Kick-off memo: five-axis palletizing robot

Our dealers sell end-of-line equipment to small food and packaging plants. These plants still stack cartons by hand and have one spot between conveyor and pallets for a machine. We need a five-axis palletizing robot on its own pedestal, with a vacuum gripper. Dealers will install it and look after it. Plan for 300 a year.

**Work**
- 80 kg at the tool flange, gripper included.
- The wrist reaches at least 1.8 m from the swivel axis.
- At 1.4 m from that axis, it handles cartons whose tops lie anywhere from 0.3 to 2.0 m above the floor.
- Pallets stand all round it: it must swivel 180° each way.
- The main axes reach 150°/s, the tool's turn 300°/s.
- Repeatability is ±0.5 mm.
- The gripper supplied lifts an 8 kg carton with a top of 300 × 350 mm, with twofold holding force. One leaking cup mustn't drop it.

**Site**
- Floor space is 1,250 mm square at most; the total mass is at most 1,500 kg.
- Packing halls at 5 to 40 °C, with carton dust.
- No lines may hang outside the arm between the base and the forearm, where cartons would catch them.

**Interfaces**
- Tool flange to ISO 9409-1-80-6-M8.
- A separate control cabinet on 400 V three-phase, and air at 6 bar.

**Safety and service**
- If the control fails at speed, with full load at full reach, the swivel must still stop within 15° of the end of its range.
- Joints are regreased on site without taking a link off.
- A fitter can reset any axis's zero without measuring equipment.

We have our own turning, milling, sheet-metal, welding and paint shops. Outside, we use foundries, forges, gear cutters, heat treaters, extruders, plastics and rubber moulders, and the usual component dealers.

The designer's answer:

**Where the load lands**

I start with the links. A lower arm of 870 mm and a forearm of 1,025 mm, set 110 mm above the elbow, put the wrist 1,901 mm from the shoulder when stretched. With the shoulder 145 mm in front of the swivel axis, the reach is 2,046 mm.

I check the pedestal's height against the stacking heights. The suction face lies 261 mm below the wrist. With the base on the floor and the shoulder at 540 mm, a carton top at 2.0 m needs a distance of √(1,255² + 1,721²) = 2,130 mm, more than the links have. On a pedestal of 1,194 mm the same carton needs 1,361 mm, and one at 0.3 m needs 1,718 mm. Both are within reach, the lower one with the shoulder 105° forward.

At full reach the load gives 785 N × 1.90 m = 1,490 N m at the shoulder. I estimate 1,700 N m more from the links, so about 3,200 N m. A 3 kW motor of 19 N m through 141:1 at 80% gives only 2,140 N m. The shoulder therefore gets 5.5 kW and 35 N m, and its reducer's 3,720 N m becomes the limit. A balancer would save motor, but it adds two pivots and a bulky strut. Without one the brake must hold 3,200 / 141 = 23 N m; the motor's specification names no brake torque yet, so that must be settled with its supplier.

The elbow sees about 1,200 N m against 1,500, from 3 kW. The pitch gives 3.2 × 54/28 × 63 × 0.8 = 311 N m, rated 300, which is 80 kg on a lever of 0.38 m. The tool is held within 15° of upright, so its lever stays well below that. The turn is rated 110 N m.

Half a millimetre at full reach is 0.84 arcmin of swivel, so every joint ends in a cycloidal reducer whose own bearings carry the next link. The swivel needs a hollow one for the cables, so its motor stands beside it and drives through a spur pair, 26 to 84 teeth. Their 0.15 mm of play on a 105 mm radius, divided by 37, is 0.08 mm at the wrist.

**One arm beside the head, and a light wrist**

A lower arm forked astride the head would need a second bearing in line with the first. I put a single arm on one side and the shoulder motor on the other. The forearm returns to the middle plane, so the load hangs only 72 mm from the middle of the shoulder's bearing.

Each kilogram at the wrist costs 19 N m at the shoulder. The two wrist motors weigh 11 kg together. Over the elbow instead of at the wrist, they save about 104 N m there. They drive two tubes, one inside the other, through the forearm. Mitre gears turn the drive into the pitch reducer on one side of the fork, and through two spur gears in the other cheek down to the turn reducer. The price is that pitching also turns the tool's train, which the controller must cancel.

At 300 a year, sand castings suit the links: patterns pay, dies don't. The base, head and lower arm are ductile iron, because stiffness counts there. Even the shoulder's whole peak of 9,300 N m makes only about 40 MPa at the lower arm's waist. The elbow housing, forearm, wrist housing and fork are A356-T6. If a force at the wrist takes the elbow's whole 3,750 N m peak, the forearm's 9 mm wall sees at most about 25 MPa, some 300 mm from its root. In fatigue the iron bears some 150 MPa and A356-T6 some 60. Castings have mostly 1.5° of draft and 3 mm of stock on machined faces. Sheet covers are laser-cut, shafts turned and spur gears hobbed; the ground mitre gears are bought, with a shim behind each to set its play.

The pedestal is welded from 12.7 mm walls on a foot 1,118 mm square. Once welded it is too large for our mill, yet the base needs a flat seat. So the top plate is milled loose and screwed to a rim with twelve M16, each on a shim peeled to its gap. This costs some mass against a fully welded one.

**A full turn that still has an end**

A fixed stop can't allow 360°. A 30 mm dog and a 24 mm finger at a radius of 205 mm take 15° away, before any buffer. So the dog pushes a slider along a rod, 27 mm at either end of the range. At 181° the slider uncovers a sensor that cuts the drives; at 182° it meets a crush buffer.

The buffer takes 36 kN × 28 mm = 1,000 J. The load alone, 80 kg at 2.046 m and 170°/s, carries 1,470 J, and arm and rotor more than double that. A longer buffer would push the lugs out past the connector box. I take the energy out earlier instead: 35 blind holes under the turning plate pass a two-channel sensor. Their pitch closes from 5.2° to 2° toward the end of the range. One fixed limit of 30 pulses a second then trips at 156°/s where the holes begin, near 120° either way, and at 60°/s at the end, without the controller.

**Lines through every joint**

Hoses looped outside the joints would be simpler, but cartons would catch them. The harness rises through a sleeve in the swivel, then runs through a tunnel, a cast guard, the hollow lower arm and a second guard to the elbow. Rubber bushes clamp it on both sides of each joint that it passes. Over the swivel's 0.57 m, 180° is 316° a metre; the cables are rated 360.

An acetal liner keeps them off the sleeve's steel. Its 0.08 mm press shrinks by about 0.007 mm a degree and is gone near 8 °C, above the coldest hall. A bead snapped over the sleeve's end therefore holds it.

The gripper is two plates with four vacuum channels, each with its own ejector and four cups. The valve box sits on the forearm, close to the cups.

**Building and service**

Assembly goes up from the pedestal: base and stop, swivel reducer, turning plate, head, lower arm, elbow, forearm. The wrist is built on a bench and slid onto the tubes. The harness is drawn in before the covers close. Each axis has a reamed hole in either link, and one pin through both sets its zero. The swivel, shoulder, elbow and pitch reducers take grease at a nipple and let the old out at a plug. The turn reducer's inlet is a plug, changed for a nipple when needed. The open wrist gears are greased under two covers.

**What holds and what doesn't**

- Payload 80 kg: met by torque, on estimated link masses. The reducers' tilting load is to be confirmed with their supplier.
- Reach: met, 2,046 mm. Stacking heights: met.
- Swivel 180° each way: met.
- Speed: 170°/s and 350°/s with the arm drawn in. Missed at full load and reach: the shoulder lifts at 5,500 × 0.8 / 3,200 = 1.4 rad/s, or 79°/s, and the elbow at about 115°/s. The swivel must also slow beyond 119°. Can the buyer accept these lower speeds? I need the answer before release: at full load and reach, 150°/s would take 3,200 × 2.62 / 0.8 = 10.5 kW at the shoulder alone, and a larger motor would change the head's casting.
- Repeatability: to be tested.
- Gripper: 16 cups × 25 N = 400 N against 78 N, met at rest, also with a leak. If one empties an outer circuit, the carton hangs off-centre, and the next four cups carry about 46 N. Cups of 20 mm hold 11 N each, so four would give only 44 N and could drop it. At 30 mm each holds 11 × (30/20)² = 25 N and the four 100 N, at the cost of more air. The leak and fast moves are to be tested.
- Floor space: met, 1,118 mm. Mass: met, about 1,360 kg.
- Temperature and dust: to be tested; the tunnel's and lower arm's covers have no gaskets. Whether the dust they let in wears the harness has to be worked out before release, and gaskets added if it does.
- Lines: missed on the head, where the short leads to its two motors lie open; met from there to the elbow. Before release a sheet hood must cover these leads; its clearance to the moving arm and the motors' cooling have to be worked out. On the elbow housing the leads of its three motors, the air hose and the user lead are open too, still short of the forearm: missed there as well, and they need a second hood. Beyond it a hose and a lead run outside along the forearm, and four tubes loop over the wrist. The valve box's spare inlet is plugged, as an empty conduit would hang loose there.
- Flange: met, six M8 on an 80 mm circle. 400 V and 6 bar: met on the robot, with 400 V motors and air unions for 10 bar; the control cabinet isn't in the model and has still to be designed.
- Swivel stop after a control failure: I estimate rest at 190° at worst; to be tested. A runaway together with a worn brake leaves more than the buffer takes, so the brake is tested at each service.
- Regreasing: met, though the gripper comes off to open the turn reducer's outlet. Zeroing: met.

The hoods over the head's and the elbow's open lines are not yet in the model.

Two limits come with this gripper. Its tubes hold the turn to 90° each way, and the valve box stops the upward pitch at 72°. Its cups hold 20 kg twofold, but with an outer circuit emptied by a leak only 8 × 100 / (2 × 46) = 8.7 kg, a ninth of the arm's 80 kg; heavier goods need another gripper.

design.py (build123d, millimetres) builds the pieces and their assembly, and ends with product, the parts list, where each made piece names the folder of its shop programs. Its other words: bodies: what moves as one, the first standing still; joins: how the copies of a body hold; joints: a tree, each at 0 in the pose drawn; holds_by: the pair that keeps a setting, or hand, or load; stops: copies that meet at the end of a range; couples: gears, screws, belts and cables; followers: pushed along until they touch; cables: drawn only; order: each copy with the way it comes from, and how far; show: about six seconds of the product at work; stands: false if it is held, hung or bolted down; mounted: what a wall, door or bench holds; pushed: stays until it is moved on; yearly: how many are made in a year; spec: the ratings, loads, sizes and flows of such a product; drives: what moves each axis; tools: tool points with their payload. Part 1 of 5:

FILE: design.py
"""Five-axis palletizing robot, 80 kg, on a steel pedestal, with a valve box and a suction plate.

Each link has a frame of its own: x along the shoulder, elbow and pitch axes, -y forward, z up.
A place is a Location whose z points out of the metal.
"""

import math
from functools import cache
from typing import NamedTuple

from build123d import *


# ---------------------------------------------------------------- axes and pose
ROBOT_X = 80  # the swivel axis from the pedestal's middle: this centres the footprint
SHOULDER_Y, SHOULDER_Z = -145, 540
ARM_LENGTH = 870
FOREARM_Z, FOREARM_LENGTH = 110, 1025
FLANGE_DROP = 175
SWIVEL, SHOULDER, ELBOW, TURN = -6, 9, 13, 6  # degrees; the flange is level
SWIVEL_MIDDLE = 90  # the head's angle at the middle of the swivel's range, which is its zero
# Homing: each axis has a reamed hole in either link. The two lie in line, and one pin passes from the first into the second, only with
# swivel, elbow and turn at these angles, and shoulder and pitch at zero
SWIVEL_HOME, ELBOW_HOME, TURN_HOME = -70, 60, 60
HOME_D, WRIST_HOME_D, HOME_DEEP = 8, 6, 12

# ---------------------------------------------------------------- shop sizes
DRAFT, BLEND = 1.5, 8  # on castings: degrees, and the fillet where two masses meet
STOCK = 3  # on cast faces that are machined
SLIP, EASY = 0.04, 0.1  # a pilot's clearance, off the spigot: turned, and milled
TIGHT = 0.02  # a press fit, on the shaft
BOND = 0.03  # the play of a seat that is filled with retaining compound
LEAD = 0.5  # lead-in chamfer
DIAMOND_LAND, DIAMOND_FLANK = 1 / 6, 30  # a diamond dowel's lands, in diameters, and the angle of its flats
GASKET_T, FITTED = 1, 0.8  # a cover's gasket, free and squeezed
PITCH = {3: 0.5, 4: 0.7, 5: 0.8, 6: 1, 8: 1.25, 10: 1.5, 12: 1.75, 16: 2, 20: 2.5}
CLEAR = {3: 3.4, 4: 4.5, 5: 5.5, 6: 6.6, 8: 9, 10: 11, 12: 13.5, 16: 17.5, 20: 22}
CAP = {3: 5.5, 4: 7, 5: 8.5, 6: 10, 8: 13, 10: 16, 12: 18, 16: 24, 20: 30}  # ISO 4762 heads
SPOT = {5: 10, 6: 11, 8: 15, 10: 18, 12: 20, 16: 26, 20: 33}  # counterbores
HEXAGON = {3: 2.5, 4: 3, 5: 4, 6: 5, 8: 6, 10: 8, 12: 10, 16: 14, 20: 17}
G18, G18_PITCH = 9.73, 0.907  # pipe thread G1/8
GREASE_WAY, PORT_RING = 6, (10, 1.5)  # a grease passage, and the O-ring round it
SEAL_LEAD, SEAL_SLOPE = 0.8, 30  # the lead-in of a lip seal's bore, and its angle to the axis
WASHER = (10.5, 20, 2)  # ISO 7089 M10
EARTH_WASHER = (6.4, 11, 0.7)  # DIN 6798 A M6, pressed flat
X, Y, Z = Vector(1, 0, 0), Vector(0, 1, 0), Vector(0, 0, 1)
FLIP = Rot(180, 0, 0)
UP, DOWN = (Align.CENTER, Align.CENTER, Align.MIN), (Align.CENTER, Align.CENTER, Align.MAX)


def place(at, out, along=None):
    """A place at a point, looking along out, with its own x along `along`."""
    return Location(Plane(at, x_dir=along or (Y if abs(Vector(out).X) > 0.9 else X), z_dir=out))


def evenly(count, first=0):
    return [first + 360 * k / count for k in range(count)]


def polar(radius, angle):
    return radius * math.cos(math.radians(angle)), radius * math.sin(math.radians(angle))


def ring(on, radius, angles, z=0):
    return [on * Pos(*polar(radius, angle), z) for angle in angles]


def corners(on, u, v, z=0):
    return [on * Pos(a * u, b * v, z) for a in (-1, 1) for b in (-1, 1)]


def raised(places, z):
    return [p * Pos(0, 0, z) for p in places]


def flipped(places, z=0):
    """The same holes, seen from a face that lies z along them and looks the other way."""
    return [p * Pos(0, 0, z) * FLIP for p in places]


# ---------------------------------------------------------------- bought units
class Reducer(NamedTuple):
    """Two-stage cycloidal reducer with its own main bearings and seal. z = 0 is the back of the case's flange; the output is toward +z."""
    ratio: int
    rated: int
    outer: float
    flange: float
    pilot: float
    back: float  # the case behind the flange
    top: float  # the case's front end
    output: float
    face: float  # the output's face
    case_m: int
    case_r: float
    case_count: int
    out_m: int
    out_r: float
    out_angles: list
    o_ring: tuple

    def case_bolts(self, on, z=0):
        return ring(on, self.case_r, evenly(self.case_count, 180 / self.case_count), z)

    def out_bolts(self, on, z=0):
        return ring(on, self.out_r, self.out_angles, self.face + z)


class Motor(NamedTuple):
    """AC servo motor with brake and encoder. z = 0 is the flange's face; the shaft points to +z, the sockets to +x."""
    frame: float
    flange: float
    pilot: float
    bolt_m: int
    bolt_r: float
    stator: float
    brake: float
    encoder: float
    encoder_d: float
    shaft: float
    shoulder: float
    end: float
    end_m: int
    key: tuple
    o_ring: tuple
    plug: int  # the power socket's thread

    def bolts(self, on, z=0):
        """Seen from behind the motor."""
        return flipped(ring(on, self.bolt_r, evenly(4, 45)), z)

    def sockets(self, on):
        return on * place((self.frame / 2, 0, -self.stator - self.brake / 2), X), on * place((self.encoder_d / 2, 0, -self.stator - self.brake - self.encoder / 2), X)


HUB_BOLTS = list(range(60, 301, 30))  # the cable duct takes the place of three
S_REDUCER = Reducer(37, 1960, 336, 80, 280, 15, 80, 264, 93, 12, 152, 16, 12, 114, evenly(12, 15), (284, 2.5))  # inside
L_REDUCER = Reducer(141, 3720, 295, 35, 244, 35, 45, 214, 57, 12, 136, 16, 16, 86, HUB_BOLTS, (250, 2.5))  # inside
U_REDUCER = Reducer(141, 1500, 230, 25, 186, 25, 36, 160, 49, 10, 105, 16, 12, 66, HUB_BOLTS, (191, 2.5))  # inside
PITCH_BOLTS = [end + 27 * (k - 2.5) for end in (0, 180) for k in range(6)]  # one gap takes the dowel, the other the grease
B_REDUCER = Reducer(63, 410, 159, 16, 133, 8, 40, 108, 45, 6, 73, 12, 8, 43, PITCH_BOLTS, (135, 1.5))
T_REDUCER = Reducer(29, 140, 122, 14, 96, 12, 30, 80, 33, 5, 54.5, 8, 8, 17, evenly(6), (98, 1.5))
KEY_3, KEY_4, KEY_5, KEY_6, KEY_10 = (3, 3, 10, 1.8), (4, 4, 16, 2.5), (5, 5, 12, 3), (6, 6, 20, 3.5), (10, 8, 32, 5)  # DIN 6885 A: width, height, length, depth in the shaft
TAIL_KEY_5 = (5, 5, 16, 3)
L_MOTOR = Motor(180, 18, 114.3, 12, 100, 154, 56, 55, 90, 35, 25, 64, 12, KEY_10, (125, 3), 40)
SU_MOTOR = L_MOTOR._replace(stator=117)
WRIST_MOTOR = Motor(90, 10, 80, 6, 50, 105, 36, 40, 70, 19, 14, 41.5, 8, KEY_6, (82, 1.5), 20)
B6008, B6001, B6805, B6812, B6816 = (40, 68, 15), (12, 28, 8), (25, 37, 7), (60, 78, 10), (80, 100, 10)  # bore, outside, width
CLIP_28, CLIP_68 = (29.4, 1.3, 1.2, 2.9), (71, 2.65, 2.5, 6.1)  # DIN 472: groove diameter and width, thickness, breadth
SLEEVE_SEAL, ELBOW_SEAL, WRIST_SEAL = (80, 100, 10), (45, 62, 8), (45, 68, 8)
DECK_RING, SLEEVE_RING, ROOT_RING, WRIST_RING, FLANGE_RING = (250, 2.5), (86, 1.5), (118, 2.5), (98, 1.5), (17, 1.5)  # O-rings between a link and what closes its grease room: bore, cord
BIG_MITRE = (2, 30, 25, 24, 40, 46)  # module, teeth, bore, front and shoulder from the apex, hub
SMALL_MITRE = (1.5, 20, 10, 11, 23, 20)
BIG_SHIM, SMALL_SHIM = 0.46, 0.5  # behind each mitre gear; another thickness is chosen on assembly if the backlash needs it
MITRE_THIN, SPUR_THIN = 0.03, 0.03  # off each tooth's thickness: in mm on a ground mitre gear, in modules on a spur gear
PAD_D, PAD_H, PAD_STUD = 40, 30, 14

# ---------------------------------------------------------------- harness
TRUNK_X, LEADS_X, TRUNK_R = -13, 16, 14  # the places at the sleeve's top of the bundle to the elbow and of the head's leads; the circle of the bundle's outer lines
TRUNK_RING = {"earth": 4, "user": 8, "elbow encoder": 6, "air": 10, "turn encoder": 6, "pitch power": 10, "pitch encoder": 6, "turn power": 10}
TRUNK = {"elbow power": (0, 0, 13), **{name: (*polar(TRUNK_R, angle), d) for (name, d), angle in zip(TRUNK_RING.items(), evenly(8))}}  # place in the bush, and size
LEADS = {"swivel power": (9.5, 1.5, 13), "swivel encoder": (6.5, -11, 6), "shoulder power": (-7, 2, 16), "shoulder encoder": (-2, -12.5, 6)}  # the same for the head's motors
TRUNK_CLIP, LEAD_CLIP = 45, 35  # the P-clips round them
BAND_W, BAND_T, LINER_T, CLIP_LEGS = 15, 1, 1.8, 2.2
BUSH_L, BUSH_BITE, BUSH_PINCH, BUSH_SLIT = 16, 2, 0.4, 0.6  # a bush's length; by how much it is larger than its clip, and its holes smaller than their lines; its slits


def clip_rise(size):
    """From the face that a P-clip is screwed to, to its bundle's middle. In a clip's place the bundle runs along y, and the screw stands on +x."""
    return size / 2 + LINER_T + BAND_T


def clip_screw(at, size):
    return at * Pos(size / 2 + 10.5, 0, 0)


# ---------------------------------------------------------------- pedestal
PEDESTAL_H = 1194
FOOT_W, FOOT_T = 1118, 25.4
TOP_W, TOP_T, TOP_CLIP = 832, 31.75, 30
TOP_SEAT, TOP_SEAT_W = TOP_T - 1.5, 520  # a band is milled flat for the base
# The welded pedestal is too large for the mill, so the top plate is milled loose and screwed to a rim on the walls. A shim at each screw,
# peeled to the gap there, keeps the welds' warp out of it
RIM_OPENING, RIM_T, RIM_SHIM = 540, 25.4, (17, 50, 1)
TOP_SINK = 16.5
TOP_BOLTS = [Rot(0, 0, turn) * Pos(305, v, 0) for turn in evenly(4) for v in (-220, 0, 220)]
RIM_Z = PEDESTAL_H - TOP_SEAT - RIM_SHIM[2] - RIM_T
WALL_LOW, WALL_HIGH, WALL_T = 916, 705, 12.7  # across the walls, below and above
WALL_RISE = RIM_Z - FOOT_T
WALL_LEAN = math.atan((WALL_LOW - WALL_HIGH) / 2 / WALL_RISE)
WALL_SLANT = (WALL_RISE - WALL_T * math.sin(WALL_LEAN)) / math.cos(WALL_LEAN)
WALL_BOLTS = [place((-160, v, 0), -Z) for v in (690, 975)]  # in the wall under the sockets, for the clamps of the cabinet's cables
JACKS = corners(Pos(0, 0, FOOT_T), 505, 515)
ANCHORS = corners(Pos(0, 0, FOOT_T), 400, 515) + corners(Pos(0, 0, FOOT_T), 510, 410)
EYES = corners(Pos(0, 0, TOP_T), 262, 330)

# ---------------------------------------------------------------- base
BASE_W, BASE_FOOT, BASE_SEAT = 455, 30, 27
DRUM_R, DRUM_Z, BASE_WALL = 192, 125, 22
BOX_X, BOX_W, BOX_Z = -368, 280, 152
HOOD_X, HOOD_W, HOOD_Z = (-360, -226), 264, 204
BLOCK_X, BLOCK_W, BLOCK_Z = 236, 124, 108
BASE_BOLTS = corners(Pos(0, 0, BASE_SEAT), 200, 160) + corners(Pos(0, 0, BASE_SEAT), 160, 200)
BASE_DOWELS = [Pos(195, y, 0) for y in (-195, 195)]
PANEL = place((BOX_X, 0, 78), -X, -Y)
PANEL_W, PANEL_H, PANEL_T, PANEL_WINDOW = 268, 140, 4.76, (224, 100)
PANEL_BOLTS = corners(PANEL, 124, 61) + [PANEL * Pos(0, v, 0) for v in (-61, 61)]
POWER_SOCKET, ENCODER_SOCKET = (Pos(68, 0, PANEL_T), 35, 86, 103), (Pos(8, 0, PANEL_T), 35, 65, 83)  # housings of size 16 B and 10 B: place on the panel, cut-out, span of the screws
USER_SOCKET, AIR_INLET = Pos(-80, 24, PANEL_T), Pos(-42, -22, PANEL_T)
BULKHEAD_D = 20
LID = Pos(sum(HOOD_X) / 2, 0, HOOD_Z)
LID_L, LID_W, LID_T, LID_WINDOW = 120, 246, 1.9, (90, 208)
LID_BOLTS = corners(LID, 52, 114)
BOARD, BOARD_L, BOARD_W, BOARD_T, BOARD_GAP = Pos(0, 42, 0), 60, 76, 1.6, 10  # under the lid
BOARD_BOLTS = corners(Pos(), BOARD_L / 2 - 4, BOARD_W / 2 - 4)
BATTERY_PLUG, BACKUP_PLUG = (10, 20), (-10, -20)  # on the board
BATTERY, BATTERY_BOLTS = Pos(0, -52, 0), [Pos(0, v, 0) for v in (-34, 34)]  # under the lid
BOX_BACK, BOX_ROOF, HARNESS_Z = -211, 127, 52  # inside the connector box: its back wall at its foot, its roof, and the harness's height
HARNESS_AT = Pos(BOX_BACK, 0, -10) * Rot(0, -DRAFT, 0) * place((0, 0, HARNESS_Z + 10), -X, Z)  # on that wall, which leans by its draft; x is up
HARNESS_T, HARNESS_W, HARNESS_TOP, HARNESS_LEG = 4.76, 140, 65, 56
HARNESS_BOLTS = [Pos(56, v, 0) for v in (-40, 40)]
BASE_CLIPS = [place((clip_rise(TRUNK_CLIP), v, 28), -X, side * Y) for v, side in ((-23, -1), (28, 1))]  # under the harness plate: for the trunk and for the head's leads
EARTH_BAR = place((clip_rise(TRUNK_CLIP) + HARNESS_T, 0, 48), X, Y)  # on the harness plate; its wires come in from +y
BAR_L, BAR_W, BAR_WAYS, BAR_PITCH = 132, 10, 14, 7.5
BAR_BOLTS = [Pos(u, 0, 0) for u in (-60, 60)]
EARTH_BOSS, EARTH_SPOT = 17, 20  # an earth lug lies on a cast boss, which is faced and kept free of paint
BASE_EARTH = place((BOX_BACK - 9, -86, 110), -X, -Z)
BASE_HOME = Pos(-223, 124, HOOD_Z)  # in a boss on the hood's corner
S_AT = Pos(0, 0, DRUM_Z)

# ---------------------------------------------------------------- swivel stop
# The dog pushes a slider along a rod, by 27 at either end of the swivel's range. At 181 degrees the slider leaves the overrun sensor; at 182.3 it meets a crush buffer,
# which stops the head by 190. A swing that would be too much for the buffer sets off the overspeed trip while there is still room to brake. A buffer that has been struck is changed.
STOP_AT = Pos(-200, 0, 160)  # on the rod, midway between the lugs
STOP_ROD, STOP_GAP, STOP_LUG, STOP_FLOOR = 25, 111, 22, 138  # the rod; from the middle to each lug, a lug's length, and the floor between them
STOP_HALF, STOP_PLAY = 19, 0.3  # from the rod's axis to the lugs' tops, to the rail and to the slider's back; the slider's play on the rail
STOP_ROD_L, STOP_ROD_END, STOP_RAIL = 254, 124, 92  # the rod's length; from the middle to its end in the blind lug, and to the rail's ends
STOP_GROOVE_D, STOP_GROOVE_W, STOP_SCREW_L = 18, 6.4, 10  # the set screw stands in a groove round the rod, so that the struck slider can't drag the rod out
SLIDER_L, SLIDER_W, SLIDER_H, FINGER_W = 60, 44.45, 69.85, 24
BUFFER_D, BUFFER_T = 37, 46
STOP_TRAVEL = STOP_GAP - BUFFER_T - SLIDER_L / 2
STOP_SCREW = STOP_AT * Pos(0, STOP_GAP + STOP_LUG / 2, STOP_HALF)
SENSOR = place((HOOD_X[1], 0, STOP_AT.position.Z), X)
# Overspeed trip: on the way to either end, a track of blind holes under the red plate passes a sensor on the base, and the stop circuit opens above one fixed pulse rate.
# The holes close up toward the end, so the speed that trips it falls with the room that is left to brake in
TRACK_R, TRACK_D, TRACK_DEEP = 182, 4, 5  # between the reducer's case and the dog's path
TRACK_PITCH, TRACK_GROWTH, TRACK_HOLES = 2, 0.2, 17  # degrees: the pitch at the range's end, and what each next one adds; holes on either side of the middle one
SPEED_ANGLE, SPEED_GAP, SPEED_BOSS, SPEED_THREAD = 148, 1, 26, 12  # the sensor's place round the drum, its air gap, its boss, and the length of its thread in the base
SPEED_SENSOR = S_AT * Pos(*polar(TRACK_R, SPEED_ANGLE))

# ---------------------------------------------------------------- red plate and swivel gears
DECK_Z, PLATE_T, PLATE_STOCK = 240, 25.4, 31.75
PLATE_HALF, PLATE_BORE = [(122, -225), (210, -122), (210, 160), (160, 225)], 144  # the corners of its right half
PLATE_SINK = 13
DOG, DOG_D, DOG_H = place((0, -205, DECK_Z - PLATE_T), -Z, Y), 30, 30.45
DOG_FOOT, DOG_SINK = (112, 31, 14), 8.5  # length, width and thickness; it lies flush in a pocket under the plate
DOG_BOLTS = [Pos(0, v, 0) for v in (-40, 40)]
PLATE_HOME = Rot(0, 0, -SWIVEL_MIDDLE - SWIVEL_HOME) * BASE_HOME * Pos(0, 0, DECK_Z - HOOD_Z)
TRACK_RISE = DECK_Z - PLATE_T - DRUM_Z
TRACK = [Rot(0, 0, 180 - SWIVEL_MIDDLE + k * (TRACK_PITCH + TRACK_GROWTH * (abs(k) - 1) / 2)) * SPEED_SENSOR * Pos(0, 0, TRACK_RISE) * FLIP for k in range(-TRACK_HOLES, TRACK_HOLES + 1)]
S_MODULE, CENTRE_TEETH, S_PINION_TEETH = 2.5, 84, 26
CENTRE_GEAR_Z, CENTRE_GEAR_T, CENTRE_PILOT = 245, 22, 106
CENTRE_BOLTS = ring(Pos(), 59, evenly(6))
SLEEVE_Z, SLEEVE_BORE, SLEEVE_D, SLEEVE_FLANGE = (DRUM_Z - S_REDUCER.back - 8, 292), 71, 82, 114
SLEEVE_TIP = (5, 7)  # a cone of 20 degrees leads the seal's lip on (DIN 3760): what it takes off the diameter, and its length
LINER_BORE, BELL_R = 66, 9  # the sleeve's plastic liner and its bell mouth
BEAD, BEAD_LAND = 0.5, (0.2, 0.5)  # round the liner's top: its height, and where its crest begins and ends above the sleeve
SLEEVE_BOLTS = ring(place((0, 0, SLEEVE_Z[0]), -Z), 49.5, evenly(4, 45))
S_MOTOR_ANGLE, S_MOTOR_Z = 46, 326
S_MOTOR_XY = polar(S_MODULE * (CENTRE_TEETH + S_PINION_TEETH) / 2, S_MOTOR_ANGLE)
S_MOTOR_AT = place((*S_MOTOR_XY, S_MOTOR_Z), -Z, (*polar(1, S_MOTOR_ANGLE + 90), 0))
S_INLET = place((0, S_REDUCER.outer / 2, 14), Y)  # grease in, low in the reducer's case

# ---------------------------------------------------------------- turning head
HEAD_W, HEAD_FLANGE, HEAD_SEAT, HEAD_WALL = 410, 24, 18, 14
BARREL_R, BARREL_X, COLUMN_WALL = 148, (-67, 62), 22
COLUMN_Y, COLUMN_X, STEP_Z = (-215, -50), 98, 385
GEAR_ROOM_R, GEAR_ROOM_Z = 114, 275
SILL_Y = -168  # the flange runs in under the hollow column, and seals on 32 of unbroken plate behind the dog's screws
TUNNEL_Z, TUNNEL_X, TUNNEL_D, TUNNEL_W = 340, -195, 74, 118
L_AT = place((BARREL_X[0], SHOULDER_Y, SHOULDER_Z), -X, Z)
L_MOTOR_AT = place((15, SHOULDER_Y, SHOULDER_Z), -X, -Z)
HEAD_BOLTS = [Pos(x, y, DECK_Z + HEAD_SEAT) for x, y in ((-108, -184), (-150, -135), (-180, -85), (-180, 85), (-150, 135), (-108, 184), (-52, 188), (126, -165), (165, -118), (185, -66))]
HEAD_DOWELS = [Pos(-126, 161, DECK_Z), Pos(147, -142, DECK_Z)]
BOSS_SEAT = 80
BOSS_BOLTS = ring(Pos(*S_MOTOR_XY, DECK_Z + BOSS_SEAT), 104, [S_MOTOR_ANGLE + turn for turn in (-90, 0, 90)])  # round the swivel pinion's room
PAD_ANGLE = 153  # the front pad's seat, from upright about the shoulder
LUG_R = 215
REAR_PAD = Pos(-160, 14, TUNNEL_Z + 54)
FRONT_PAD = place((-48, SHOULDER_Y - polar(LUG_R, PAD_ANGLE)[1], SHOULDER_Z + polar(LUG_R, PAD_ANGLE)[0]), (0, -1, 1))
BOSS_R = 116  # round the swivel motor
BARREL_INLET = Pos(-22, SHOULDER_Y, SHOULDER_Z) * Rot(-70, 0, 0) * Pos(0, 0, BARREL_R + 1)  # grease in
GEAR_OUTLET = place((20, COLUMN_Y[0], 325), -Y)  # the swivel's grease comes out here, above its gears
SHOULDER_HOME_R = 193  # through the rib on the barrel, into the arm's lug
HEAD_HOME = place((-28, SHOULDER_Y, SHOULDER_Z + SHOULDER_HOME_R), -X)
HEAD_CLIPS = [place((-123, clip_rise(TRUNK_CLIP), TUNNEL_Z + 8), -Y, -Z), place((24, -38, 372), Y, X)]  # the trunk's in the tunnel, and the leads' behind the column
HATCH = Pos(0, -TUNNEL_W / 2 - 3, TUNNEL_Z) * Rot(0, 0, -DRAFT) * place((HEAD_CLIPS[0].position.X, 0, 0), -Y)  # on the tunnel's front wall, which leans by its draft
HATCH_W, HATCH_H, HATCH_WINDOW = 96, 86, (66, 74)
HATCH_BOLTS = corners(HATCH, 41, 30)

# ---------------------------------------------------------------- lower arm
ARM_PARTING, ARM_WALL = -188, 16
# Height, outer and inner face, depth to the front and to the back. The back is waisted where the upper guard comes round
ARM_ROWS = [(70, -204, -121, 124, 124), (105, -224, -121, 112, 112), (150, -254, -122, 102, 102), (210, -266, -125, 93, 93), (290, -272, -130, 86, 86), (400, -272, -133, 81, 78),
            (510, -266, -133, 78, 66), (620, -256, -131, 78, 62), (710, -244, -127, 84, 78), (770, -237, -126, 94, 93), (820, -234, -126, 105, 105)]
LOW_HUB, HIGH_HUB = (147, -205, -120, 60, -258), (123, -236, -125, 50, -258)  # radius, outer and inner face, the cable boss's radius and end
HUB_FLOOR, HUB_RIM = 28, 13
HUB_LINER = (70, 75, 35)  # in each cable boss: bore, outside, length
HUB_L = place((BARREL_X[0], 0, 0), -X, Z)
U_X = -80
HUB_U = place((U_X, 0, ARM_LENGTH), -X, -Z)
ARM_CLIPS = [place((x, -7, z), X, Y) for x, z in ((-247, 370), (-236, 590))]  # inside the outer wall
HAND_HOLES, HAND_HOLE_D, HAND_COVER_D = [place((-129, 0, p.position.Z), X) for p in ARM_CLIPS], 76, 106  # opposite them
HAND_BOLTS = ring(Pos(), 46, evenly(4, 45))
ARM_EARTH = ARM_CLIPS[1] * Pos(23, 20, 2) * Rot(0, 0, 90)
LUG_X = -42
ELBOW_HOME_R, HOME_EAR_ANGLE, HOME_EAR_X = 137, 110, (-193, -128)  # through the ear on top of the upper hub, into the housing's web

# ---------------------------------------------------------------- cable guards: x along the joint, y from its axis to the fixed end
GUARD_WALL, GUARD_FLANGE, GUARD_EAR = 6, 14, 57
GUARD_BANDS = (0.3, 0.78)  # round the leg, in shares of its reach
GUARD_HUB_X = LOW_HUB[4] - 3
LOW_GUARD = (math.hypot(SHOULDER_Y, SHOULDER_Z - TUNNEL_Z), TUNNEL_X, -350, -284, 104, 94)  # reach, fixed end, outer and inner face of the leg, height and width of the ends
LOW_GUARD_AT = Pos(0, SHOULDER_Y, SHOULDER_Z) * Rot(math.degrees(math.atan2(TUNNEL_Z - SHOULDER_Z, -SHOULDER_Y)), 0, 0)
CROSSWAY_Y, CROSSWAY_Z, CROSSWAY_D, BLOCK_HALF = -240, 205, 52, 108
CROSSWAY = place((0, CROSSWAY_Y, CROSSWAY_Z + 3), X)
LEDGE_AT = Pos(BLOCK_HALF - 8, CROSSWAY_Y, CROSSWAY_Z - 25)  # a ledge under the crossway's mouth
LEDGE_CLIP = LEDGE_AT * Rot(0, DRAFT, 0) * place((20, 0, 0), Z, -Y)
HIGH_GUARD = (math.hypot(CROSSWAY_Y, CROSSWAY_Z), -BLOCK_HALF, -337, -280, 90, 80)
HIGH_GUARD_AT = Rot(math.degrees(math.atan2(CROSSWAY_Z, CROSSWAY_Y)), 0, 0)


def guard_bolts(on, guard, z=0):
    return [on * place((guard[1] - z, guard[0], side * GUARD_EAR), -X) for side in (-1, 1)]


# ---------------------------------------------------------------- elbow housing
ELBOW_R, ELBOW_X, WEB_X = 117, 20, (-70, 16)
U_AT = place((U_X, 0, 0), -X, Z)
U_MOTOR_AT = place((ELBOW_X, 0, 0), -X, Z)
WRIST_MODULE, WRIST_PINION_TEETH, DRIVEN_TEETH = 2, 28, 54
GEAR_WALL_Y, GEAR_FLOOR_Y, GEAR_BORE = -150, -162, 118
WRIST_MOTOR_X, WRIST_MOTOR_Z = polar(WRIST_MODULE * (WRIST_PINION_TEETH + DRIVEN_TEETH) / 2, 50)
B_MOTOR_AT, T_MOTOR_AT = (place((side * WRIST_MOTOR_X, GEAR_WALL_Y, FOREARM_Z + WRIST_MOTOR_Z), -Y, Z) for side in (-1, 1))
ROOT = place((0, -292, FOREARM_Z), -Y, Z)
ROOT_R, ROOT_T = 100, 18
ROOT_BOLTS = ring(ROOT, 86, evenly(8, 22.5))
ROOT_DOWEL = ring(ROOT, 86, [180])
COVER_Z, COVER_T, COVER_X = -116, 3.04, (-72, 292)
COVER_SECTION = [(-126, 92), (-126, -66), (-76, COVER_Z), (56, COVER_Z), (124, -48), (124, -10)]  # its inner face
COVER_BOLTS = corners(place((-18, -8, COVER_Z), -Z), 24, 26)
OUTLETS = [place((x, COVER_SECTION[0][0] - COVER_T, z), -Y) for x, z in ((128, 26), (160, 8), (245, 44), (245, -12))]
ELBOW_INLET = Rot(-60, 0, 0) * Pos(-26, 0, ELBOW_R + 1)  # grease in
# A horn on the housing carries two pads, which meet lands on the lower arm's front and back a degree past the ends of the elbow's range. The drive's peak torque
# presses one in by 10, or 2.6 degrees
HORN_X, HORN_W, HORN_PAD_X, HORN_RIDGE = (-50, -166), 54, -143, polar(260, 150)
ELBOW_STOPS = ((-81, -82, 4), (206, 70.5, 168))  # the elbow's angle; where the pad meets the arm, ELBOW_STOP_DROP under the elbow, and the way it looks there
ELBOW_STOP_DROP, LAND_W, LAND_X = 200, 44, (-193, -124)
ELBOW_PADS = [Rot(angle, 0, 0) * place((HORN_PAD_X, y, -ELBOW_STOP_DROP), (0, *polar(1, looks)), X) * Pos(0, 0, -PAD_H) for angle, y, looks in ELBOW_STOPS]
SPUR_PORTS = [place((side * 76, -244, FOREARM_Z), X * side) for side in (1, -1)]  # grease in and out
ROOT_RECESS = (122, 3.3)  # for the O-ring round the forearm's pilot

# ---------------------------------------------------------------- forearm: z forward from its root
NECK_Y = 126  # the wrist's joint face behind the wrist centre
TUBE_L = FOREARM_LENGTH - NECK_Y + ROOT.position.Y
FOREARM_ROWS = [(ROOT_T, 72), (52, 70), (58, 75), (88, 75), (96, 69), (180, 62), (300, 54), (420, 50), (TUBE_L - 14, 48)]  # along, radius
NECK_W, NECK_T, NECK_BOLT = 118, 18, 46
DRIVE_AT = place((0, -155, FOREARM_Z), -Y, Z)  # the drive shafts' datum at the elbow
SPIGOT_Z = -102  # the rear bearing housing's end
SADDLE_H, SADDLE_W, SADDLES = 68, 78, (370, 500)

# ---------------------------------------------------------------- wrist shafts: z from the mitre gears' apex
SEAT_END, COLLAR_D, COLLAR_END, TAIL_D, TAIL_END, TAIL_KEY = 70, 45, 84, 39, 116, 94
INNER_BEARINGS, INNER_COLLAR, STUB_D, INNER_END, INNER_KEY = (45, 102), 15.875, 11.5, 158, 136
SHAFT_TIP = (5.5, 6)  # a cone on each shaft's end finds its tube: what it takes off the diameter, and its length
COLLAR_TIP = (4, 4.5)  # another, of 24 degrees, leads the seal's lip onto the collar (DIN 3760)
SEAL_BACK = SEAT_END + 12
JOURNAL_FIT, RING_SLIP = 0.01, 0.01  # a small bearing is pressed on its shaft (m5), and slides into its sleeve (G6)
GEAR_WASHER, GEAR_PROUD = (4.3, 15, 1.2), 0.5  # holds the turn gear, which stands so far beyond its shaft's end
KEY_PLAY, FLARE, FLARE_L = 0.02, 30, 4  # a tube's slot: its play on the key, and the angle and length of its flared mouth
CROSS_BEARINGS, CROSS_GEAR = (28, 68), (81, 93)
CROWN_STUB, CROWN_END, CROWN_KEY = 14, 88, 76
OUTER_TUBE, INNER_TUBE = (44.45, 3.175, COLLAR_END + 0.5), (15.875, 2.5, 120)  # outside, wall, where each end lies
OUTER_COLLAR, INNER_TUBE_COLLAR, BRAZE_GAP = (49, 24), (20, 28), 0.1  # silver-brazed over each tube's slots: outside and length; the play
DRIVE_SPAN = FOREARM_LENGTH + DRIVE_AT.position.Y
CHEEK_MODULE, CHEEK_TEETH = 1.5, 58
CROSS_DROP = CHEEK_MODULE * CHEEK_TEETH

# ---------------------------------------------------------------- wrist housing and fork, about the wrist centre
WRIST_R, WRIST_HALF, NECK_R, NECK_FLANGE = 53, 59, 44, 26
NECK = place((0, NECK_Y, 0), Y, Z)
NECK_BOLTS = corners(NECK, NECK_BOLT, NECK_BOLT)
NECK_DOWEL = [NECK * Pos(49, 0, 0)]
NOSE, NOSE_W, NOSE_H, NOSE_T = place((4, -51, 0), -Y), 66, 42, 3.04
NOSE_BOLTS = corners(NOSE, 27, 14)
B_AT = place((-WRIST_HALF - B_REDUCER.face, 0, 0), X, Z)
PITCH_DOWEL, PITCH_WAY = (Pos(*polar(B_REDUCER.out_r, angle), B_REDUCER.face) for angle in (270, 90))  # on the reducer's output: the dowel, and the grease's way out
PITCH_OUTLET = place((-46, -WRIST_R, 0), -Y)
FORK_GAP, RING_R, RING_X = 62, 97, -113
CHEEK_R, CHEEK_X, CHEEK_ROOM = 61, 96, 95
T_AT = place((0, 0, -124), -Z)
SIDE_COVER = place((RING_X, 0, 0), -X, Z)
SIDE_COVER_T, SIDE_COVER_H = 10, 22
SIDE_BOLTS = ring(SIDE_COVER, 90, evenly(10, 18))
SIDE_PORTS = ring(Pos(), 34, (0, 180), SIDE_COVER_H)
CHEEK = place((CHEEK_X, 0, -CROSS_DROP / 2), X, Z)
CHEEK_COVER_T = 4.76
CHEEK_BOLTS = [p for end in (-1, 1) for p in ring(CHEEK * Pos(end * CROSS_DROP / 2, 0, 0), 54, [90 - end * 90 + a for a in (-50, 50)])] + [CHEEK * Pos(0, v, 0) for v in (-50, 50)]
UPPER_CROSS, LOWER_CROSS = place((0, 0, 0), X), place((0, 0, -CROSS_DROP), X)
SLEEVE_PILOT, SLEEVE_ENDS, PIVOT_BEARING, CROSS_SEAT = 36, (26, 79), 66, 70
SLEEVE_SCREWS = evenly(4, 45)
RING_BORE, NOSE_BORE = 166, 30
TURN_INLET = place((0, 31, -80), (0, 5, 4))  # grease in, square to the saddle's side
PITCH_HOME_R, EAR_X = 70, 94  # through an ear on top of the cheek, into a boss beside the housing's neck; the turn's goes through an ear below, into the flange's rim

# ---------------------------------------------------------------- tool flange (ISO 9409-1-80-6-M8), gripper and valve box
FLANGE_D, FLANGE_T, FLANGE_RECESS, FLANGE_R = 100, 18, 50, 40
FLANGE_AT = place((0, 0, -FLANGE_DROP), -Z)
FLANGE_DOWEL = Pos(*polar(31, 60))  # clocks the flange on the reducer
TOOL_BOLTS = ring(Pos(), FLANGE_R, evenly(6, 30))
ADAPTER_D, ADAPTER_T = 132, 24
GRIP_W, GRIP_L, GRIP_T = 305, 345, 15.88
GRIP_TOP = FLANGE_AT * Pos(0, 0, ADAPTER_T)  # the gripper's pieces look down, with y toward the front
CUP_COLUMNS, CUP_ROWS = (-120, -40, 40, 120), (-135, -45, 45, 135)
CUPS = [Pos(x, y, GRIP_T) for x in CUP_COLUMNS for y in CUP_ROWS]
GRIP_BOLTS = ring(Pos(), 57, evenly(4))
GRIP_SCREWS = [Pos(x, y, 0) for x in (-141, -80, 0, 80, 141) for y in (-160, -90, 90, 160) if x or abs(y) > 100] + [Pos(x, 0, 0) for x in (-141, 141)]
PORTS = [Pos(x, 110, 0) for x in CUP_COLUMNS]
CHANNEL_W, CHANNEL_DEEP, CHANNEL_RUN = 12, 5, CUP_ROWS[-1] - CUP_ROWS[0] + 2
CHANNEL_SEAL, CHANNEL_SEAT = (20, 13, 2), (21, 1.6)  # the seal's outer and inner width and thickness; its recess
CASE = Pos(0, -757, FOREARM_Z + SADDLE_H)
CASE_W, CASE_L, CASE_H, CASE_T = 216, 292, 170, 1.9
CASE_BOLTS = [ROOT * place((SADDLE_H, v, z), X) for z in SADDLES for v in (-28, 28)]
CASE_LID, CASE_LID_DROP = Pos(0, 0, CASE_H + 2 * CASE_T) * FLIP, 26
CASE_SCREWS = [place((side * CASE_W / 2, y, CASE_H - 10), X * side) for side in (-1, 1) for y in (-128, 128)]
CLINCH_HOLE = 5.4  # for a self-clinching nut M4
CASE_VENTS = [place((-CASE_W / 2, y, z), -X) for y, z in ((-5, 96), (-66, 100))]
CASE_OUTLETS = [place((x, -CASE_L / 2, 112), -Y) for x in (-48, -12, 24, 60)]
CASE_INLETS = [place((x, CASE_L / 2, 30), Y) for x in (-78, 52, 84)]
VALVES, VALVE_BOLTS = Pos(0, 34, CASE_T), corners(Pos(), 70, 30)

# ================================================================ features
CUTS = []


def note(kind, places, **sizes):
    CUTS.append(dict(kind=kind, places=places, **sizes))


def half_section(points):
    """A turned shape's section from corners (diameter, z) or (diameter, z, radius)."""
    with BuildSketch(Plane.XZ) as section:
        with BuildLine():
            Polyline(*[(d / 2, z) for d, z, *_ in points], close=True)
        make_face()
        for d, z, radius in (p for p in points if len(p) > 2):
            fillet(section.vertices().sort_by_distance((d / 2, z, 0))[0], radius)
    return section.sketch


def round_body(points):
    with BuildPart() as body:
        revolve(half_section(points), Axis.Z)
    return body.part


def sink(places, steps, mode=Mode.SUBTRACT):
    """Takes a round, stepped shape away at each place; steps are (diameter, z), from the mouth inward."""
    tool = round_body([(0, steps[0][1]), *steps, (0, steps[-1][1])])
    with Locations(*places):
        add(tool, mode=mode)


def faced(at, width, height=None, high=9):
    """A milled face, round or square with the face mill's corners."""
    with BuildSketch(Plane(at)) as area:
        RectangleRounded(width, height, 31.5) if height else Circle(width / 2)
    extrude(area.sketch, high, dir=Plane(at).z_dir, mode=Mode.SUBTRACT)
    note("face", [at], width=width, height=height)


def spigot(at, d, height, outside):
    """A milled shoulder, outside across, round a pilot."""
    with Locations(at):
        add(round_body([(d, 0), (outside, 0), (outside, height + 9), (d, height + 9)]), mode=Mode.SUBTRACT)
    note("spigot", [at], d=d, height=height, outside=outside)


def bored(at, d, depth, lead=LEAD, fit=True, high=0, slope=45):
    """A bore with a lead-in, at slope to its axis; high: as far above the place as it has to clear."""
    sink([at], [*([(d + 2 * lead, 0), (d, -lead / math.tan(math.radians(slope)))] if lead else [(d, high)]), (d, -depth)])
    note("bore", [at], d=d, depth=depth, lead=lead, fit=fit, slope=slope)


def grooved(at, d, width):
    """A circlip groove, below the place."""
    sink([at], [(d, 0), (d, -width)])
    note("groove", [at], d=d, width=width)


def backed(at, reach, offset, whole=False):
    """A screw seat on the far side of a flange. A disc cutter comes in along the place's -x as far as reach from it, and goes round if the seat is a whole ring."""
    if whole:
        with Locations(at):
            add(round_body([(2 * reach, 0), (4 * offset, 0), (4 * offset, -8), (2 * reach, -8)]), mode=Mode.SUBTRACT)
    else:
        sink([at * Pos(offset, 0, 0)], [(2 * (offset - reach), 0), (2 * (offset - reach), -8)])
    note("back", [at], d=2 * (offset - reach), offset=offset, width=8, whole=whole)


def drilled(places, d, depth, through=True):
    sink(places, [(d, 4), (d, -depth - 2 * through)] if through else [(d, 0), (d, -depth)])
    note("drill", places, d=d, depth=depth, through=through)


def spotted(places, d, high, reach=0):
    """A flat seat at each place, sunk from as far as high above it; reach: how far it lies inside a hollow piece."""
    sink(places, [(d, high), (d, 0)])
    note("spot", places, d=d, high=high, reach=reach)


def counterbored(places, m, grip, high):
    spotted(places, SPOT[m], high)
    drilled(places, CLEAR[m], grip)


def tapped(places, m, depth, through=False, pitch=None):
    """Threads are plain, at the major diameter; a blind one is drilled three pitches deeper."""
    pitch = pitch or PITCH[m]
    core = round(m - pitch + 0.001, 1)
    sink(places, [(m, 3), (m, -depth - 2)] if through else [(m, 3), (m, -depth), (core, -depth), (core, -depth - 3 * pitch)])
    note("tap", places, m=m, pitch=pitch, core=core, depth=depth, through=through)


def reamed(places, d, depth, through=False, lead=0):
    sink(places, [*([(d + 2 * lead, 0), (d, -lead)] if lead else [(d, 0)]), (d, -depth - 2 * through)])
    note("ream", places, d=d, depth=depth, through=through, lead=lead)


def earth_boss(at):
    return at * round_body([(0, -10), (EARTH_BOSS + 1, -10), (EARTH_BOSS, STOCK), (0, STOCK)])


def earth_point(at, reach):
    spotted([at], EARTH_SPOT, STOCK + 1, reach)
    tapped([at], 6, 12)


def slotted(at, length, width, depth):
    """A slot with round ends, along the place's x."""
    with BuildSketch(Plane(at).offset(1)) as slot:
        SlotOverall(length, width)
    extrude(slot.sketch, depth + 1, dir=-Plane(at).z_dir, mode=Mode.SUBTRACT)
    note("slot", [at], length=length, width=width, depth=depth)


def key_seat(d, z, key):
    """Where a key lies in a shaft of diameter d: on its +x side, at z."""
    return place((d / 2 - key[3], 0, z), X, Z)


def keyway(d, z, key, tight=0):
    slotted(key_seat(d, z, key) * Pos(0, 0, key[3]), key[2], key[0] - tight, key[3])


def key_reach(d, key):
    return d / 2 + key[1] - key[3] + 0.3


def key_room(d, key, low, high):
    return prism(oblong(0, key_reach(d, key), -key[0] / 2, key[0] / 2), Plane.XY, low - 1, high + 1)


def hub_keyway(d, key, low, high):
    add(key_room(d, key, low, high), mode=Mode.SUBTRACT)
    note("broach", [], w=key[0], to=key_reach(d, key), low=low, high=high)


def chamfered(points, lead):
    """A stepped section, given counter-clockwise, with a chamfer on each square outside corner."""
    out = []
    for before, (d, z), after in zip(points[-1:] + points, points, points[1:] + points[:1]):
        a, b = Vector((before[0] - d) / 2, before[1] - z), Vector((after[0] - d) / 2, after[1] - z)
        if d and abs(a.dot(b)) < 1e-6 and a.cross(b).Z < 0 and min(a.length, b.length) > 2.4 * lead:
            out += [(d + 2 * lead * v.X / v.length, z + lead * v.Y / v.length) for v in (a, b)]
        else:
            out.append((d, z))
    return out


def stepped(low, outside, inside=None, lead=LEAD):
    """Section of a turned piece that starts at z = low; outside and inside are (diameter, z where it ends)."""
    def side(steps):
        return [p for (d, end), start in zip(steps, [low] + [s[1] for s in steps]) for p in ((d, start), (d, end))]
    return chamfered(side(outside) + side(inside or [(0, outside[-1][1])])[::-1], lead)


def with_tip(section, d, end, tip):
    """A shaft's section with a cone on its end of diameter d."""
    k = next(k for k, (across, z) in enumerate(section) if across == d and z > end - 1.1)
    return [*section[:k], (d, end - tip[1]), (d - tip[0], end), *section[k + 2:]]


def turned(points):
    revolve(half_section(points), Axis.Z)
    note("turn", [], section=points)


def flank(module, count, backlash):
    """One side of an involute tooth: (radius, angle from the tooth's middle), from root to tip."""
    pitch, pressure = module * count / 2, math.radians(20)
    base, root, tip = pitch * math.cos(pressure), pitch - 1.25 * module, pitch + module
    half = (math.pi * module / 2 - backlash) / 2 / pitch + math.tan(pressure) - pressure
    radii = [root + (tip - root) * k / 5 for k in range(6)]
    return [(r, half - math.tan(a := math.acos(min(base / r, 1))) + a) for r in radii]


def tooth_gap(side, count, out):
    """The outline between one tooth's side and the next tooth's; out leads past the tips."""
    other = [Vector(p.X, -p.Y, p.Z).rotate(Axis.Z, 360 / count) for p in side]
    mouth = Wire.make_polygon([side[-1], side[-1] + out, other[-1] + out, other[-1]], close=False)
    return Wire([Edge.make_spline(side), *mouth.edges(), Edge.make_spline(other), Edge.make_line(other[0], side[0])])


def hobbed(module, count, low, high):
    """Involute teeth on the blank; a tooth points along +x."""
    backlash = SPUR_THIN * module
    side = [Vector(r * math.cos(a), r * math.sin(a), low - 0.01) for r, a in flank(module, count, backlash)]
    gap = tooth_gap(side, count, Vector(*polar(module, 180 / count)))
    with PolarLocations(0, count):
        add(Solid.extrude(Face(gap), (0, 0, high - low + 0.02)), mode=Mode.SUBTRACT)
    note("hob", [], module=module, teeth=count, low=low, high=high, backlash=backlash)


def outline(*points, r=0):
    """A flat outline from corners (u, v) or (u, v, radius), counter-clockwise."""
    with BuildSketch() as flat:
        Polygon(*[p[:2] for p in points], align=None)
        for u, v, radius in [(*p, r)[:3] for p in points]:
            if radius:
                fillet(flat.vertices().sort_by_distance((u, v, 0))[0], radius)
    return flat.sketch


def oblong(u0, u1, v0, v1, r=0):
    return outline((u0, v0), (u1, v0), (u1, v1), (u0, v1), r=r)


def centred(length, width, r=0):
    return oblong(-length / 2, length / 2, -width / 2, width / 2, r)


def disc(radius, u=0, v=0):
    with BuildSketch() as flat:
        with Locations((u, v)):
            Circle(radius)
    return flat.sketch


def prism(flat, plane, low, high):
    with BuildPart() as body:
        extrude(plane.offset(low) * flat, high - low, dir=plane.z_dir)
    return body.part

def drawn(flat, plane, low, high, edge=0, draft=DRAFT):
    """A cast mass: its outline lies on the parting plane and is drawn to low and high with draft; edge rounds its far faces."""
    with BuildPart() as mass:
        for reach in (low, high):
            if reach:
                face = plane * flat.face() if reach > 0 else -(plane * flat.face())
                extrude(face, abs(reach), taper=draft)
        if edge:
            levels = mass.faces().filter_by(plane).sort_by(Axis(plane.origin, plane.z_dir))
            fillet([e for face, reach in ((levels[0], low), (levels[-1], high)) if reach for e in face.edges()], edge)
    return mass.part


def rod(at, d, low, high):
    """A round core or print along the place's z."""
    return at * round_body([(0, low), (d, low), (d, high), (0, high)])


def folded(section, thickness, plane, low, high):
    """Sheet folded along parallel bends; section is its inner face, counter-clockwise, and the inner radius is one thickness."""
    ways = [(Vector(b) - Vector(a)).normalized() for a, b in zip(section, section[1:])]
    normals = [Vector(w.Y, -w.X) for w in ways]
    shifts = [normals[0], *[(a + b) / (1 + a.dot(b)) for a, b in zip(normals, normals[1:])], normals[-1]]
    radius = lambda k, r: r if 0 < k < len(section) - 1 else 0
    outer = [(p[0] + s.X * thickness, p[1] + s.Y * thickness, radius(k, 2 * thickness)) for k, (p, s) in enumerate(zip(section, shifts))]
    return prism(outline(*outer, *[(*p, radius(k, thickness)) for k, p in enumerate(section)][::-1]), plane, low, high)


def pan(width, length, height, t):
    """A sheet with four walls folded up; outside sizes, underside on z = 0. The corners are relieved."""
    channel = lambda span: [(t - span / 2, height), (t - span / 2, t), (span / 2 - t, t), (span / 2 - t, height)]
    with BuildPart() as sheet:
        add(folded(channel(width), t, Plane.XZ, 2.5 * t - length / 2, length / 2 - 2.5 * t))
        add(folded(channel(length), t, Plane.YZ, 2.5 * t - width / 2, width / 2 - 2.5 * t))
    return sheet.part


def pierced(places, d, t):
    """Holes that are cut with the sheet."""
    sink(places, [(d, 0.5), (d, -t - 0.5)])


def gasket(shape, opening, on, bolts, m):
    """Nitrile sheet under a cover, with the cover's outline and holes."""
    with BuildPart() as sheet:
        extrude(shape - opening, GASKET_T)
        pierced([on.inverse() * p for p in raised(bolts, GASKET_T)], CLEAR[m], GASKET_T)
    return sheet.part


def bush(clip, lines):
    """A hole for each line, and a slit by which it is laid in."""
    radius = (clip + BUSH_BITE) / 2
    with BuildPart() as rubber:
        with BuildSketch():
            Circle(radius)
            for u, v, d in lines.values():
                with Locations(Pos(u, v) * Rot(0, 0, math.degrees(math.atan2(v, u)))):
                    Circle((d - BUSH_PINCH) / 2, mode=Mode.SUBTRACT)
                    Rectangle(radius, BUSH_SLIT, align=(Align.MIN, Align.CENTER), mode=Mode.SUBTRACT)
        extrude(amount=BUSH_L)
    return rubber.part


def make_trunk_bush():
    return bush(TRUNK_CLIP, TRUNK)


def make_lead_bush():
    return bush(LEAD_CLIP, LEADS)


# ================================================================ pedestal
def make_foot_plate():
    with BuildPart() as plate:
        add(prism(oblong(-FOOT_W / 2, FOOT_W / 2, -FOOT_W / 2, FOOT_W / 2, 6), Plane.XY, 0, FOOT_T))
        drilled(ANCHORS, 22, FOOT_T)
        tapped(JACKS, 20, FOOT_T, through=True)
    return plate.part


def make_pedestal_wall():
    """Each wall covers the edge of the next."""
    low, high = WALL_LOW / 2, WALL_LOW / 2 - WALL_SLANT * math.sin(WALL_LEAN)
    lap = WALL_T / math.cos(WALL_LEAN) + 0.15
    with BuildPart() as wall:
        extrude(outline((-low, 0), (low - lap, 0), (high - lap, WALL_SLANT), (-high, WALL_SLANT)), WALL_T)
    return wall.part


def make_cable_wall():
    with BuildPart() as wall:
        add(make_pedestal_wall())
        tapped(WALL_BOLTS, 10, WALL_T, through=True)
    return wall.part


def make_pedestal_rim():
    with BuildPart() as rim:
        extrude(centred(WALL_HIGH, WALL_HIGH) - centred(RIM_OPENING, RIM_OPENING, 60), RIM_T)
        tapped(raised(TOP_BOLTS, RIM_T), 16, RIM_T, through=True)
    return rim.part


def make_top_plate():
    half, flat = TOP_W / 2, TOP_W / 2 - TOP_CLIP
    with BuildPart() as plate:
        extrude(outline((-flat, -half), (flat, -half), (half, -flat), (half, flat), (flat, half), (-flat, half), (-half, flat), (-half, -flat)), TOP_T)
        faced(Pos(0, 0, TOP_SEAT), TOP_W + 70, TOP_SEAT_W)
        tapped([Pos(ROBOT_X, 0, TOP_SEAT - BASE_SEAT) * p for p in BASE_BOLTS], 20, TOP_SEAT, through=True)
        reamed([Pos(ROBOT_X, 0, TOP_SEAT) * p for p in BASE_DOWELS], 12, TOP_SEAT, through=True)
        tapped(EYES, 16, TOP_T, through=True)
        counterbored(raised(TOP_BOLTS, TOP_SEAT - TOP_SINK), 16, TOP_SEAT - TOP_SINK, TOP_SINK + 2)
    return plate.part


# ================================================================ base
BASE_PARTING = Plane.XY.offset(-STOCK)


@cache
def base_outside():
    half, lobe, waist = BASE_W / 2, 125, 206
    side = [(-half, -half, 42), (-lobe, -half, 30), (25 - lobe, -waist, 30), (lobe - 25, -waist, 30), (lobe, -half, 30)]
    foot = outline(*[(*tuple(Vector(u, v).rotate(Axis.Z, turn))[:2], r) for turn in evenly(4) for u, v, r in side])
    with BuildPart() as base:
        add(drawn(foot, BASE_PARTING, 0, BASE_FOOT + STOCK, 4))
        add(drawn(disc(DRUM_R), BASE_PARTING, 0, DRUM_Z + 2 * STOCK, 10))
        fillet(base.edges(Select.NEW), BLEND)
        add(drawn(oblong(120, BLOCK_X, -BLOCK_W / 2, BLOCK_W / 2, 16), BASE_PARTING, 0, BLOCK_Z + STOCK, 8))
        fillet(base.edges(Select.NEW), BLEND)
        add(drawn(oblong(BOX_X - 5.8, -196, -BOX_W / 2 - 2, BOX_W / 2 + 2, 12), BASE_PARTING, 0, BOX_Z + STOCK, 6))
        fillet(base.edges(Select.NEW), 3)
        add(drawn(oblong(-240, -100, -BOX_W / 2 + 2, BOX_W / 2 - 2, 12), BASE_PARTING, 0, DRUM_Z - 4, 6))
        fillet(base.edges(Select.NEW), 3)
        add(drawn(oblong(HOOD_X[0] - 2, HOOD_X[1] + 4, -HOOD_W / 2, HOOD_W / 2, 14), Plane.XY.offset(BOX_Z - 8), 0, HOOD_Z + STOCK - BOX_Z + 8, 4))
        fillet(base.edges(Select.NEW), 3)
        x, _, z = STOP_AT.position  # the stop's two lugs, the way in for its rod, and the rail
        above, lug = Plane.XY.offset(z + 60), STOP_GAP + STOP_LUG
        flare = 60 * math.tan(math.radians(DRAFT))
        add(drawn(oblong(x - 30, x + 21, -lug - 1, lug + 1, 6), Plane.XY.offset(110), 0, z + STOP_HALF - 110, 3))
        add(drawn(disc(13, BASE_HOME.position.X, BASE_HOME.position.Y), Plane.XY.offset(BOX_Z - 12), 0, HOOD_Z + STOCK - BOX_Z + 12))
        add(drawn(oblong(x - 25, x + 50, -STOP_GAP - flare, STOP_GAP + flare, 5), above, STOP_FLOOR - z - 60, 0, 2.5), mode=Mode.SUBTRACT)
        add(drawn(oblong(x - 16, x + 50, lug - 2 - flare, BOX_W, 5), above, -75, 0, 2.5), mode=Mode.SUBTRACT)
        add(drawn(oblong(x - 14, x + 9, -STOP_RAIL, STOP_RAIL, 4), Plane.XY.offset(STOP_FLOOR - 2), 0, z - STOP_HALF + STOCK - STOP_FLOOR + 2))
        add(drawn(disc(SPEED_BOSS / 2), Plane(SPEED_SENSOR).offset(-SPEED_THREAD), 0, SPEED_THREAD + STOCK))
    return base.part


@cache
def base_room():
    """Open below."""
    inner, low = BOX_W / 2 - BASE_WALL - 1, Plane.XY.offset(-10)
    with BuildPart() as room:
        add(drawn(disc(DRUM_R - BASE_WALL - 2), low, 0, DRUM_Z - 12, 12))
        add(rod(Pos(), S_REDUCER.pilot - 2 * STOCK, 0, DRUM_Z + 2 * STOCK))
        add(drawn(oblong(100, BLOCK_X - BASE_WALL, BASE_WALL - BLOCK_W / 2, BLOCK_W / 2 - BASE_WALL, 12), low, 0, BLOCK_Z + 10 - BASE_WALL, 8))
        add(drawn(oblong(BOX_X + 15, BOX_BACK, -inner, inner, 12), low, 0, BOX_ROOF + 10, 8))
        add(drawn(oblong(-240, -90, 4 - inner, inner - 4, 12), low, 0, DRUM_Z - 16, 8))
        add(drawn(oblong(HOOD_X[0] + 12, HOOD_X[1] - 12, 4 - inner, inner - 4, 12), Plane.XY.offset(110), 0, HOOD_Z - 126, 6))
        add(prism(centred(*LID_WINDOW, 16), Plane(LID), BOX_Z - HOOD_Z, 2 * STOCK))
        add(prism(centred(*PANEL_WINDOW, 14), Plane(PANEL), -30, 12))
        add(earth_boss(BASE_EARTH), mode=Mode.SUBTRACT)
    return room.part


def make_base():
    with BuildPart() as base:
        add(base_outside())
        add(base_room(), mode=Mode.SUBTRACT)
        faced(place((-70, 0, 0), -Z), 680, 520)
        reamed(flipped(BASE_DOWELS), 12, 22)
        faced(S_AT, 2 * DRUM_R - 6, high=15)
        bored(S_AT, S_REDUCER.pilot, 26, lead=1)
        tapped(S_REDUCER.case_bolts(S_AT), S_REDUCER.case_m, 23, through=True)
        counterbored(BASE_BOLTS, 20, BASE_SEAT, 20)
        faced(LID, 170, 310)
        tapped(LID_BOLTS, 5, 9)
        faced(PANEL, 340, 210, high=12)
        tapped(PANEL_BOLTS, 6, 10.5)
        slotted(place((HOOD_X[1] + 10, 0, HOOD_Z), Z, Y), 44, 20, HOOD_Z - SENSOR.position.Z + 11)  # a seat for the sensor's nut
        slotted(STOP_AT * place((-2, 0, STOCK - STOP_HALF), Z, Y), 2 * STOP_RAIL + 30, 30, STOCK)  # the rail's top
        reamed([STOP_AT * place((0, STOP_GAP + STOP_LUG + 1, 0), Y)], STOP_ROD, STOP_GAP + STOP_LUG + STOP_ROD_END + 1.5)
        tapped([STOP_SCREW], 6, STOP_HALF - STOP_ROD / 2, through=True)
        tapped([SENSOR], 12, 17, through=True, pitch=1)
        bored(SPEED_SENSOR * Pos(0, 0, STOCK), SPEED_BOSS + 2 * STOCK, STOCK, lead=0, fit=False, high=1)  # the boss's top, level with the drum's
        spotted(flipped([SPEED_SENSOR], -SPEED_THREAD), SPOT[12], 18, DRUM_Z - SPEED_THREAD)  # room to tilt the overspeed sensor out, inside the base
        tapped([SPEED_SENSOR], 12, SPEED_THREAD, through=True, pitch=1)
        tapped([HARNESS_AT * p for p in HARNESS_BOLTS], 6, 11)
        earth_point(BASE_EARTH, BASE_EARTH.position.X - BOX_X)
        reamed([BASE_HOME], HOME_D, HOME_DEEP)
    return base.part


def make_stop_slider():
    """About its rod. The finger on top stands in the dog's way."""
    low = STOP_PLAY - STOP_HALF
    with BuildPart() as slider:
        add(prism(oblong(-STOP_HALF, SLIDER_W - STOP_HALF, -SLIDER_L / 2, SLIDER_L / 2), Plane.XY, low, low + SLIDER_H))
        for side in (-1, 1):
            faced(Pos(0, side * (FINGER_W / 2 + 32), STOP_HALF), 130, 64, high=SLIDER_H)
        reamed([place((0, SLIDER_L / 2, 0), Y)], STOP_ROD, SLIDER_L, through=True, lead=LEAD)
        tapped([place((SLIDER_W - STOP_HALF, 0, 0), X)], 8, SLIDER_W - STOP_HALF - STOP_ROD / 2 + 1, through=True)
    return slider.part


def socket_bolts(socket):
    return corners(socket[0], 16, socket[3] / 2)


def make_connector_plate():
    with BuildPart() as plate:
        extrude(centred(PANEL_W, PANEL_H, 6), PANEL_T)
        pierced([PANEL.inverse() * p for p in raised(PANEL_BOLTS, PANEL_T)], CLEAR[6], PANEL_T)
        pierced([USER_SOCKET, AIR_INLET], BULKHEAD_D + 0.4, PANEL_T)
        for socket in (POWER_SOCKET, ENCODER_SOCKET):
            at, width, height, _ = socket
            add(prism(oblong(-width / 2, width / 2, -height / 2, height / 2, 2), Plane(at), -PANEL_T, 0), mode=Mode.SUBTRACT)
            tapped(socket_bolts(socket), 4, PANEL_T, through=True)
    return plate.part


def make_panel_gasket():
    return gasket(centred(PANEL_W, PANEL_H, 6), centred(*PANEL_WINDOW, 14), PANEL, PANEL_BOLTS, 6)


def make_harness_plate():
    """An angle that carries the earth bar and the harness's two clips, so that the swivel's twist doesn't reach the sockets.
    It is wired outside, and goes in through the connector plate's window."""
    inner = clip_rise(TRUNK_CLIP) + HARNESS_T
    with BuildPart() as plate:
        add(folded([(inner, HARNESS_LEG), (inner, HARNESS_T), (HARNESS_TOP, HARNESS_T)], HARNESS_T, Plane.XZ, -HARNESS_W / 2, HARNESS_W / 2))
        pierced(raised(HARNESS_BOLTS, HARNESS_T), CLEAR[6], HARNESS_T)
        tapped([clip_screw(at, size) for at, size in zip(BASE_CLIPS, (TRUNK_CLIP, LEAD_CLIP))], 6, HARNESS_T, through=True)
        tapped([EARTH_BAR * p for p in BAR_BOLTS], 4, HARNESS_T, through=True)
    return plate.part


def make_lid_gasket():
    return gasket(centred(LID_L, LID_W, 8), centred(*LID_WINDOW, 16), LID, LID_BOLTS, 5)


def make_base_lid():
    with BuildPart() as lid:
        extrude(centred(LID_L, LID_W, 8), LID_T)
        pierced([LID.inverse() * p for p in raised(LID_BOLTS, LID_T)], CLEAR[5], LID_T)
        pierced(raised([BOARD * p for p in BOARD_BOLTS] + [BATTERY * p for p in BATTERY_BOLTS], LID_T), CLEAR[3], LID_T)
    return lid.part


def make_battery_board():
    with BuildPart() as board:
        extrude(oblong(-BOARD_L / 2, BOARD_L / 2, -BOARD_W / 2, BOARD_W / 2), BOARD_T)
        pierced(raised(BOARD_BOLTS, BOARD_T), 3.2, BOARD_T)
    return board.part
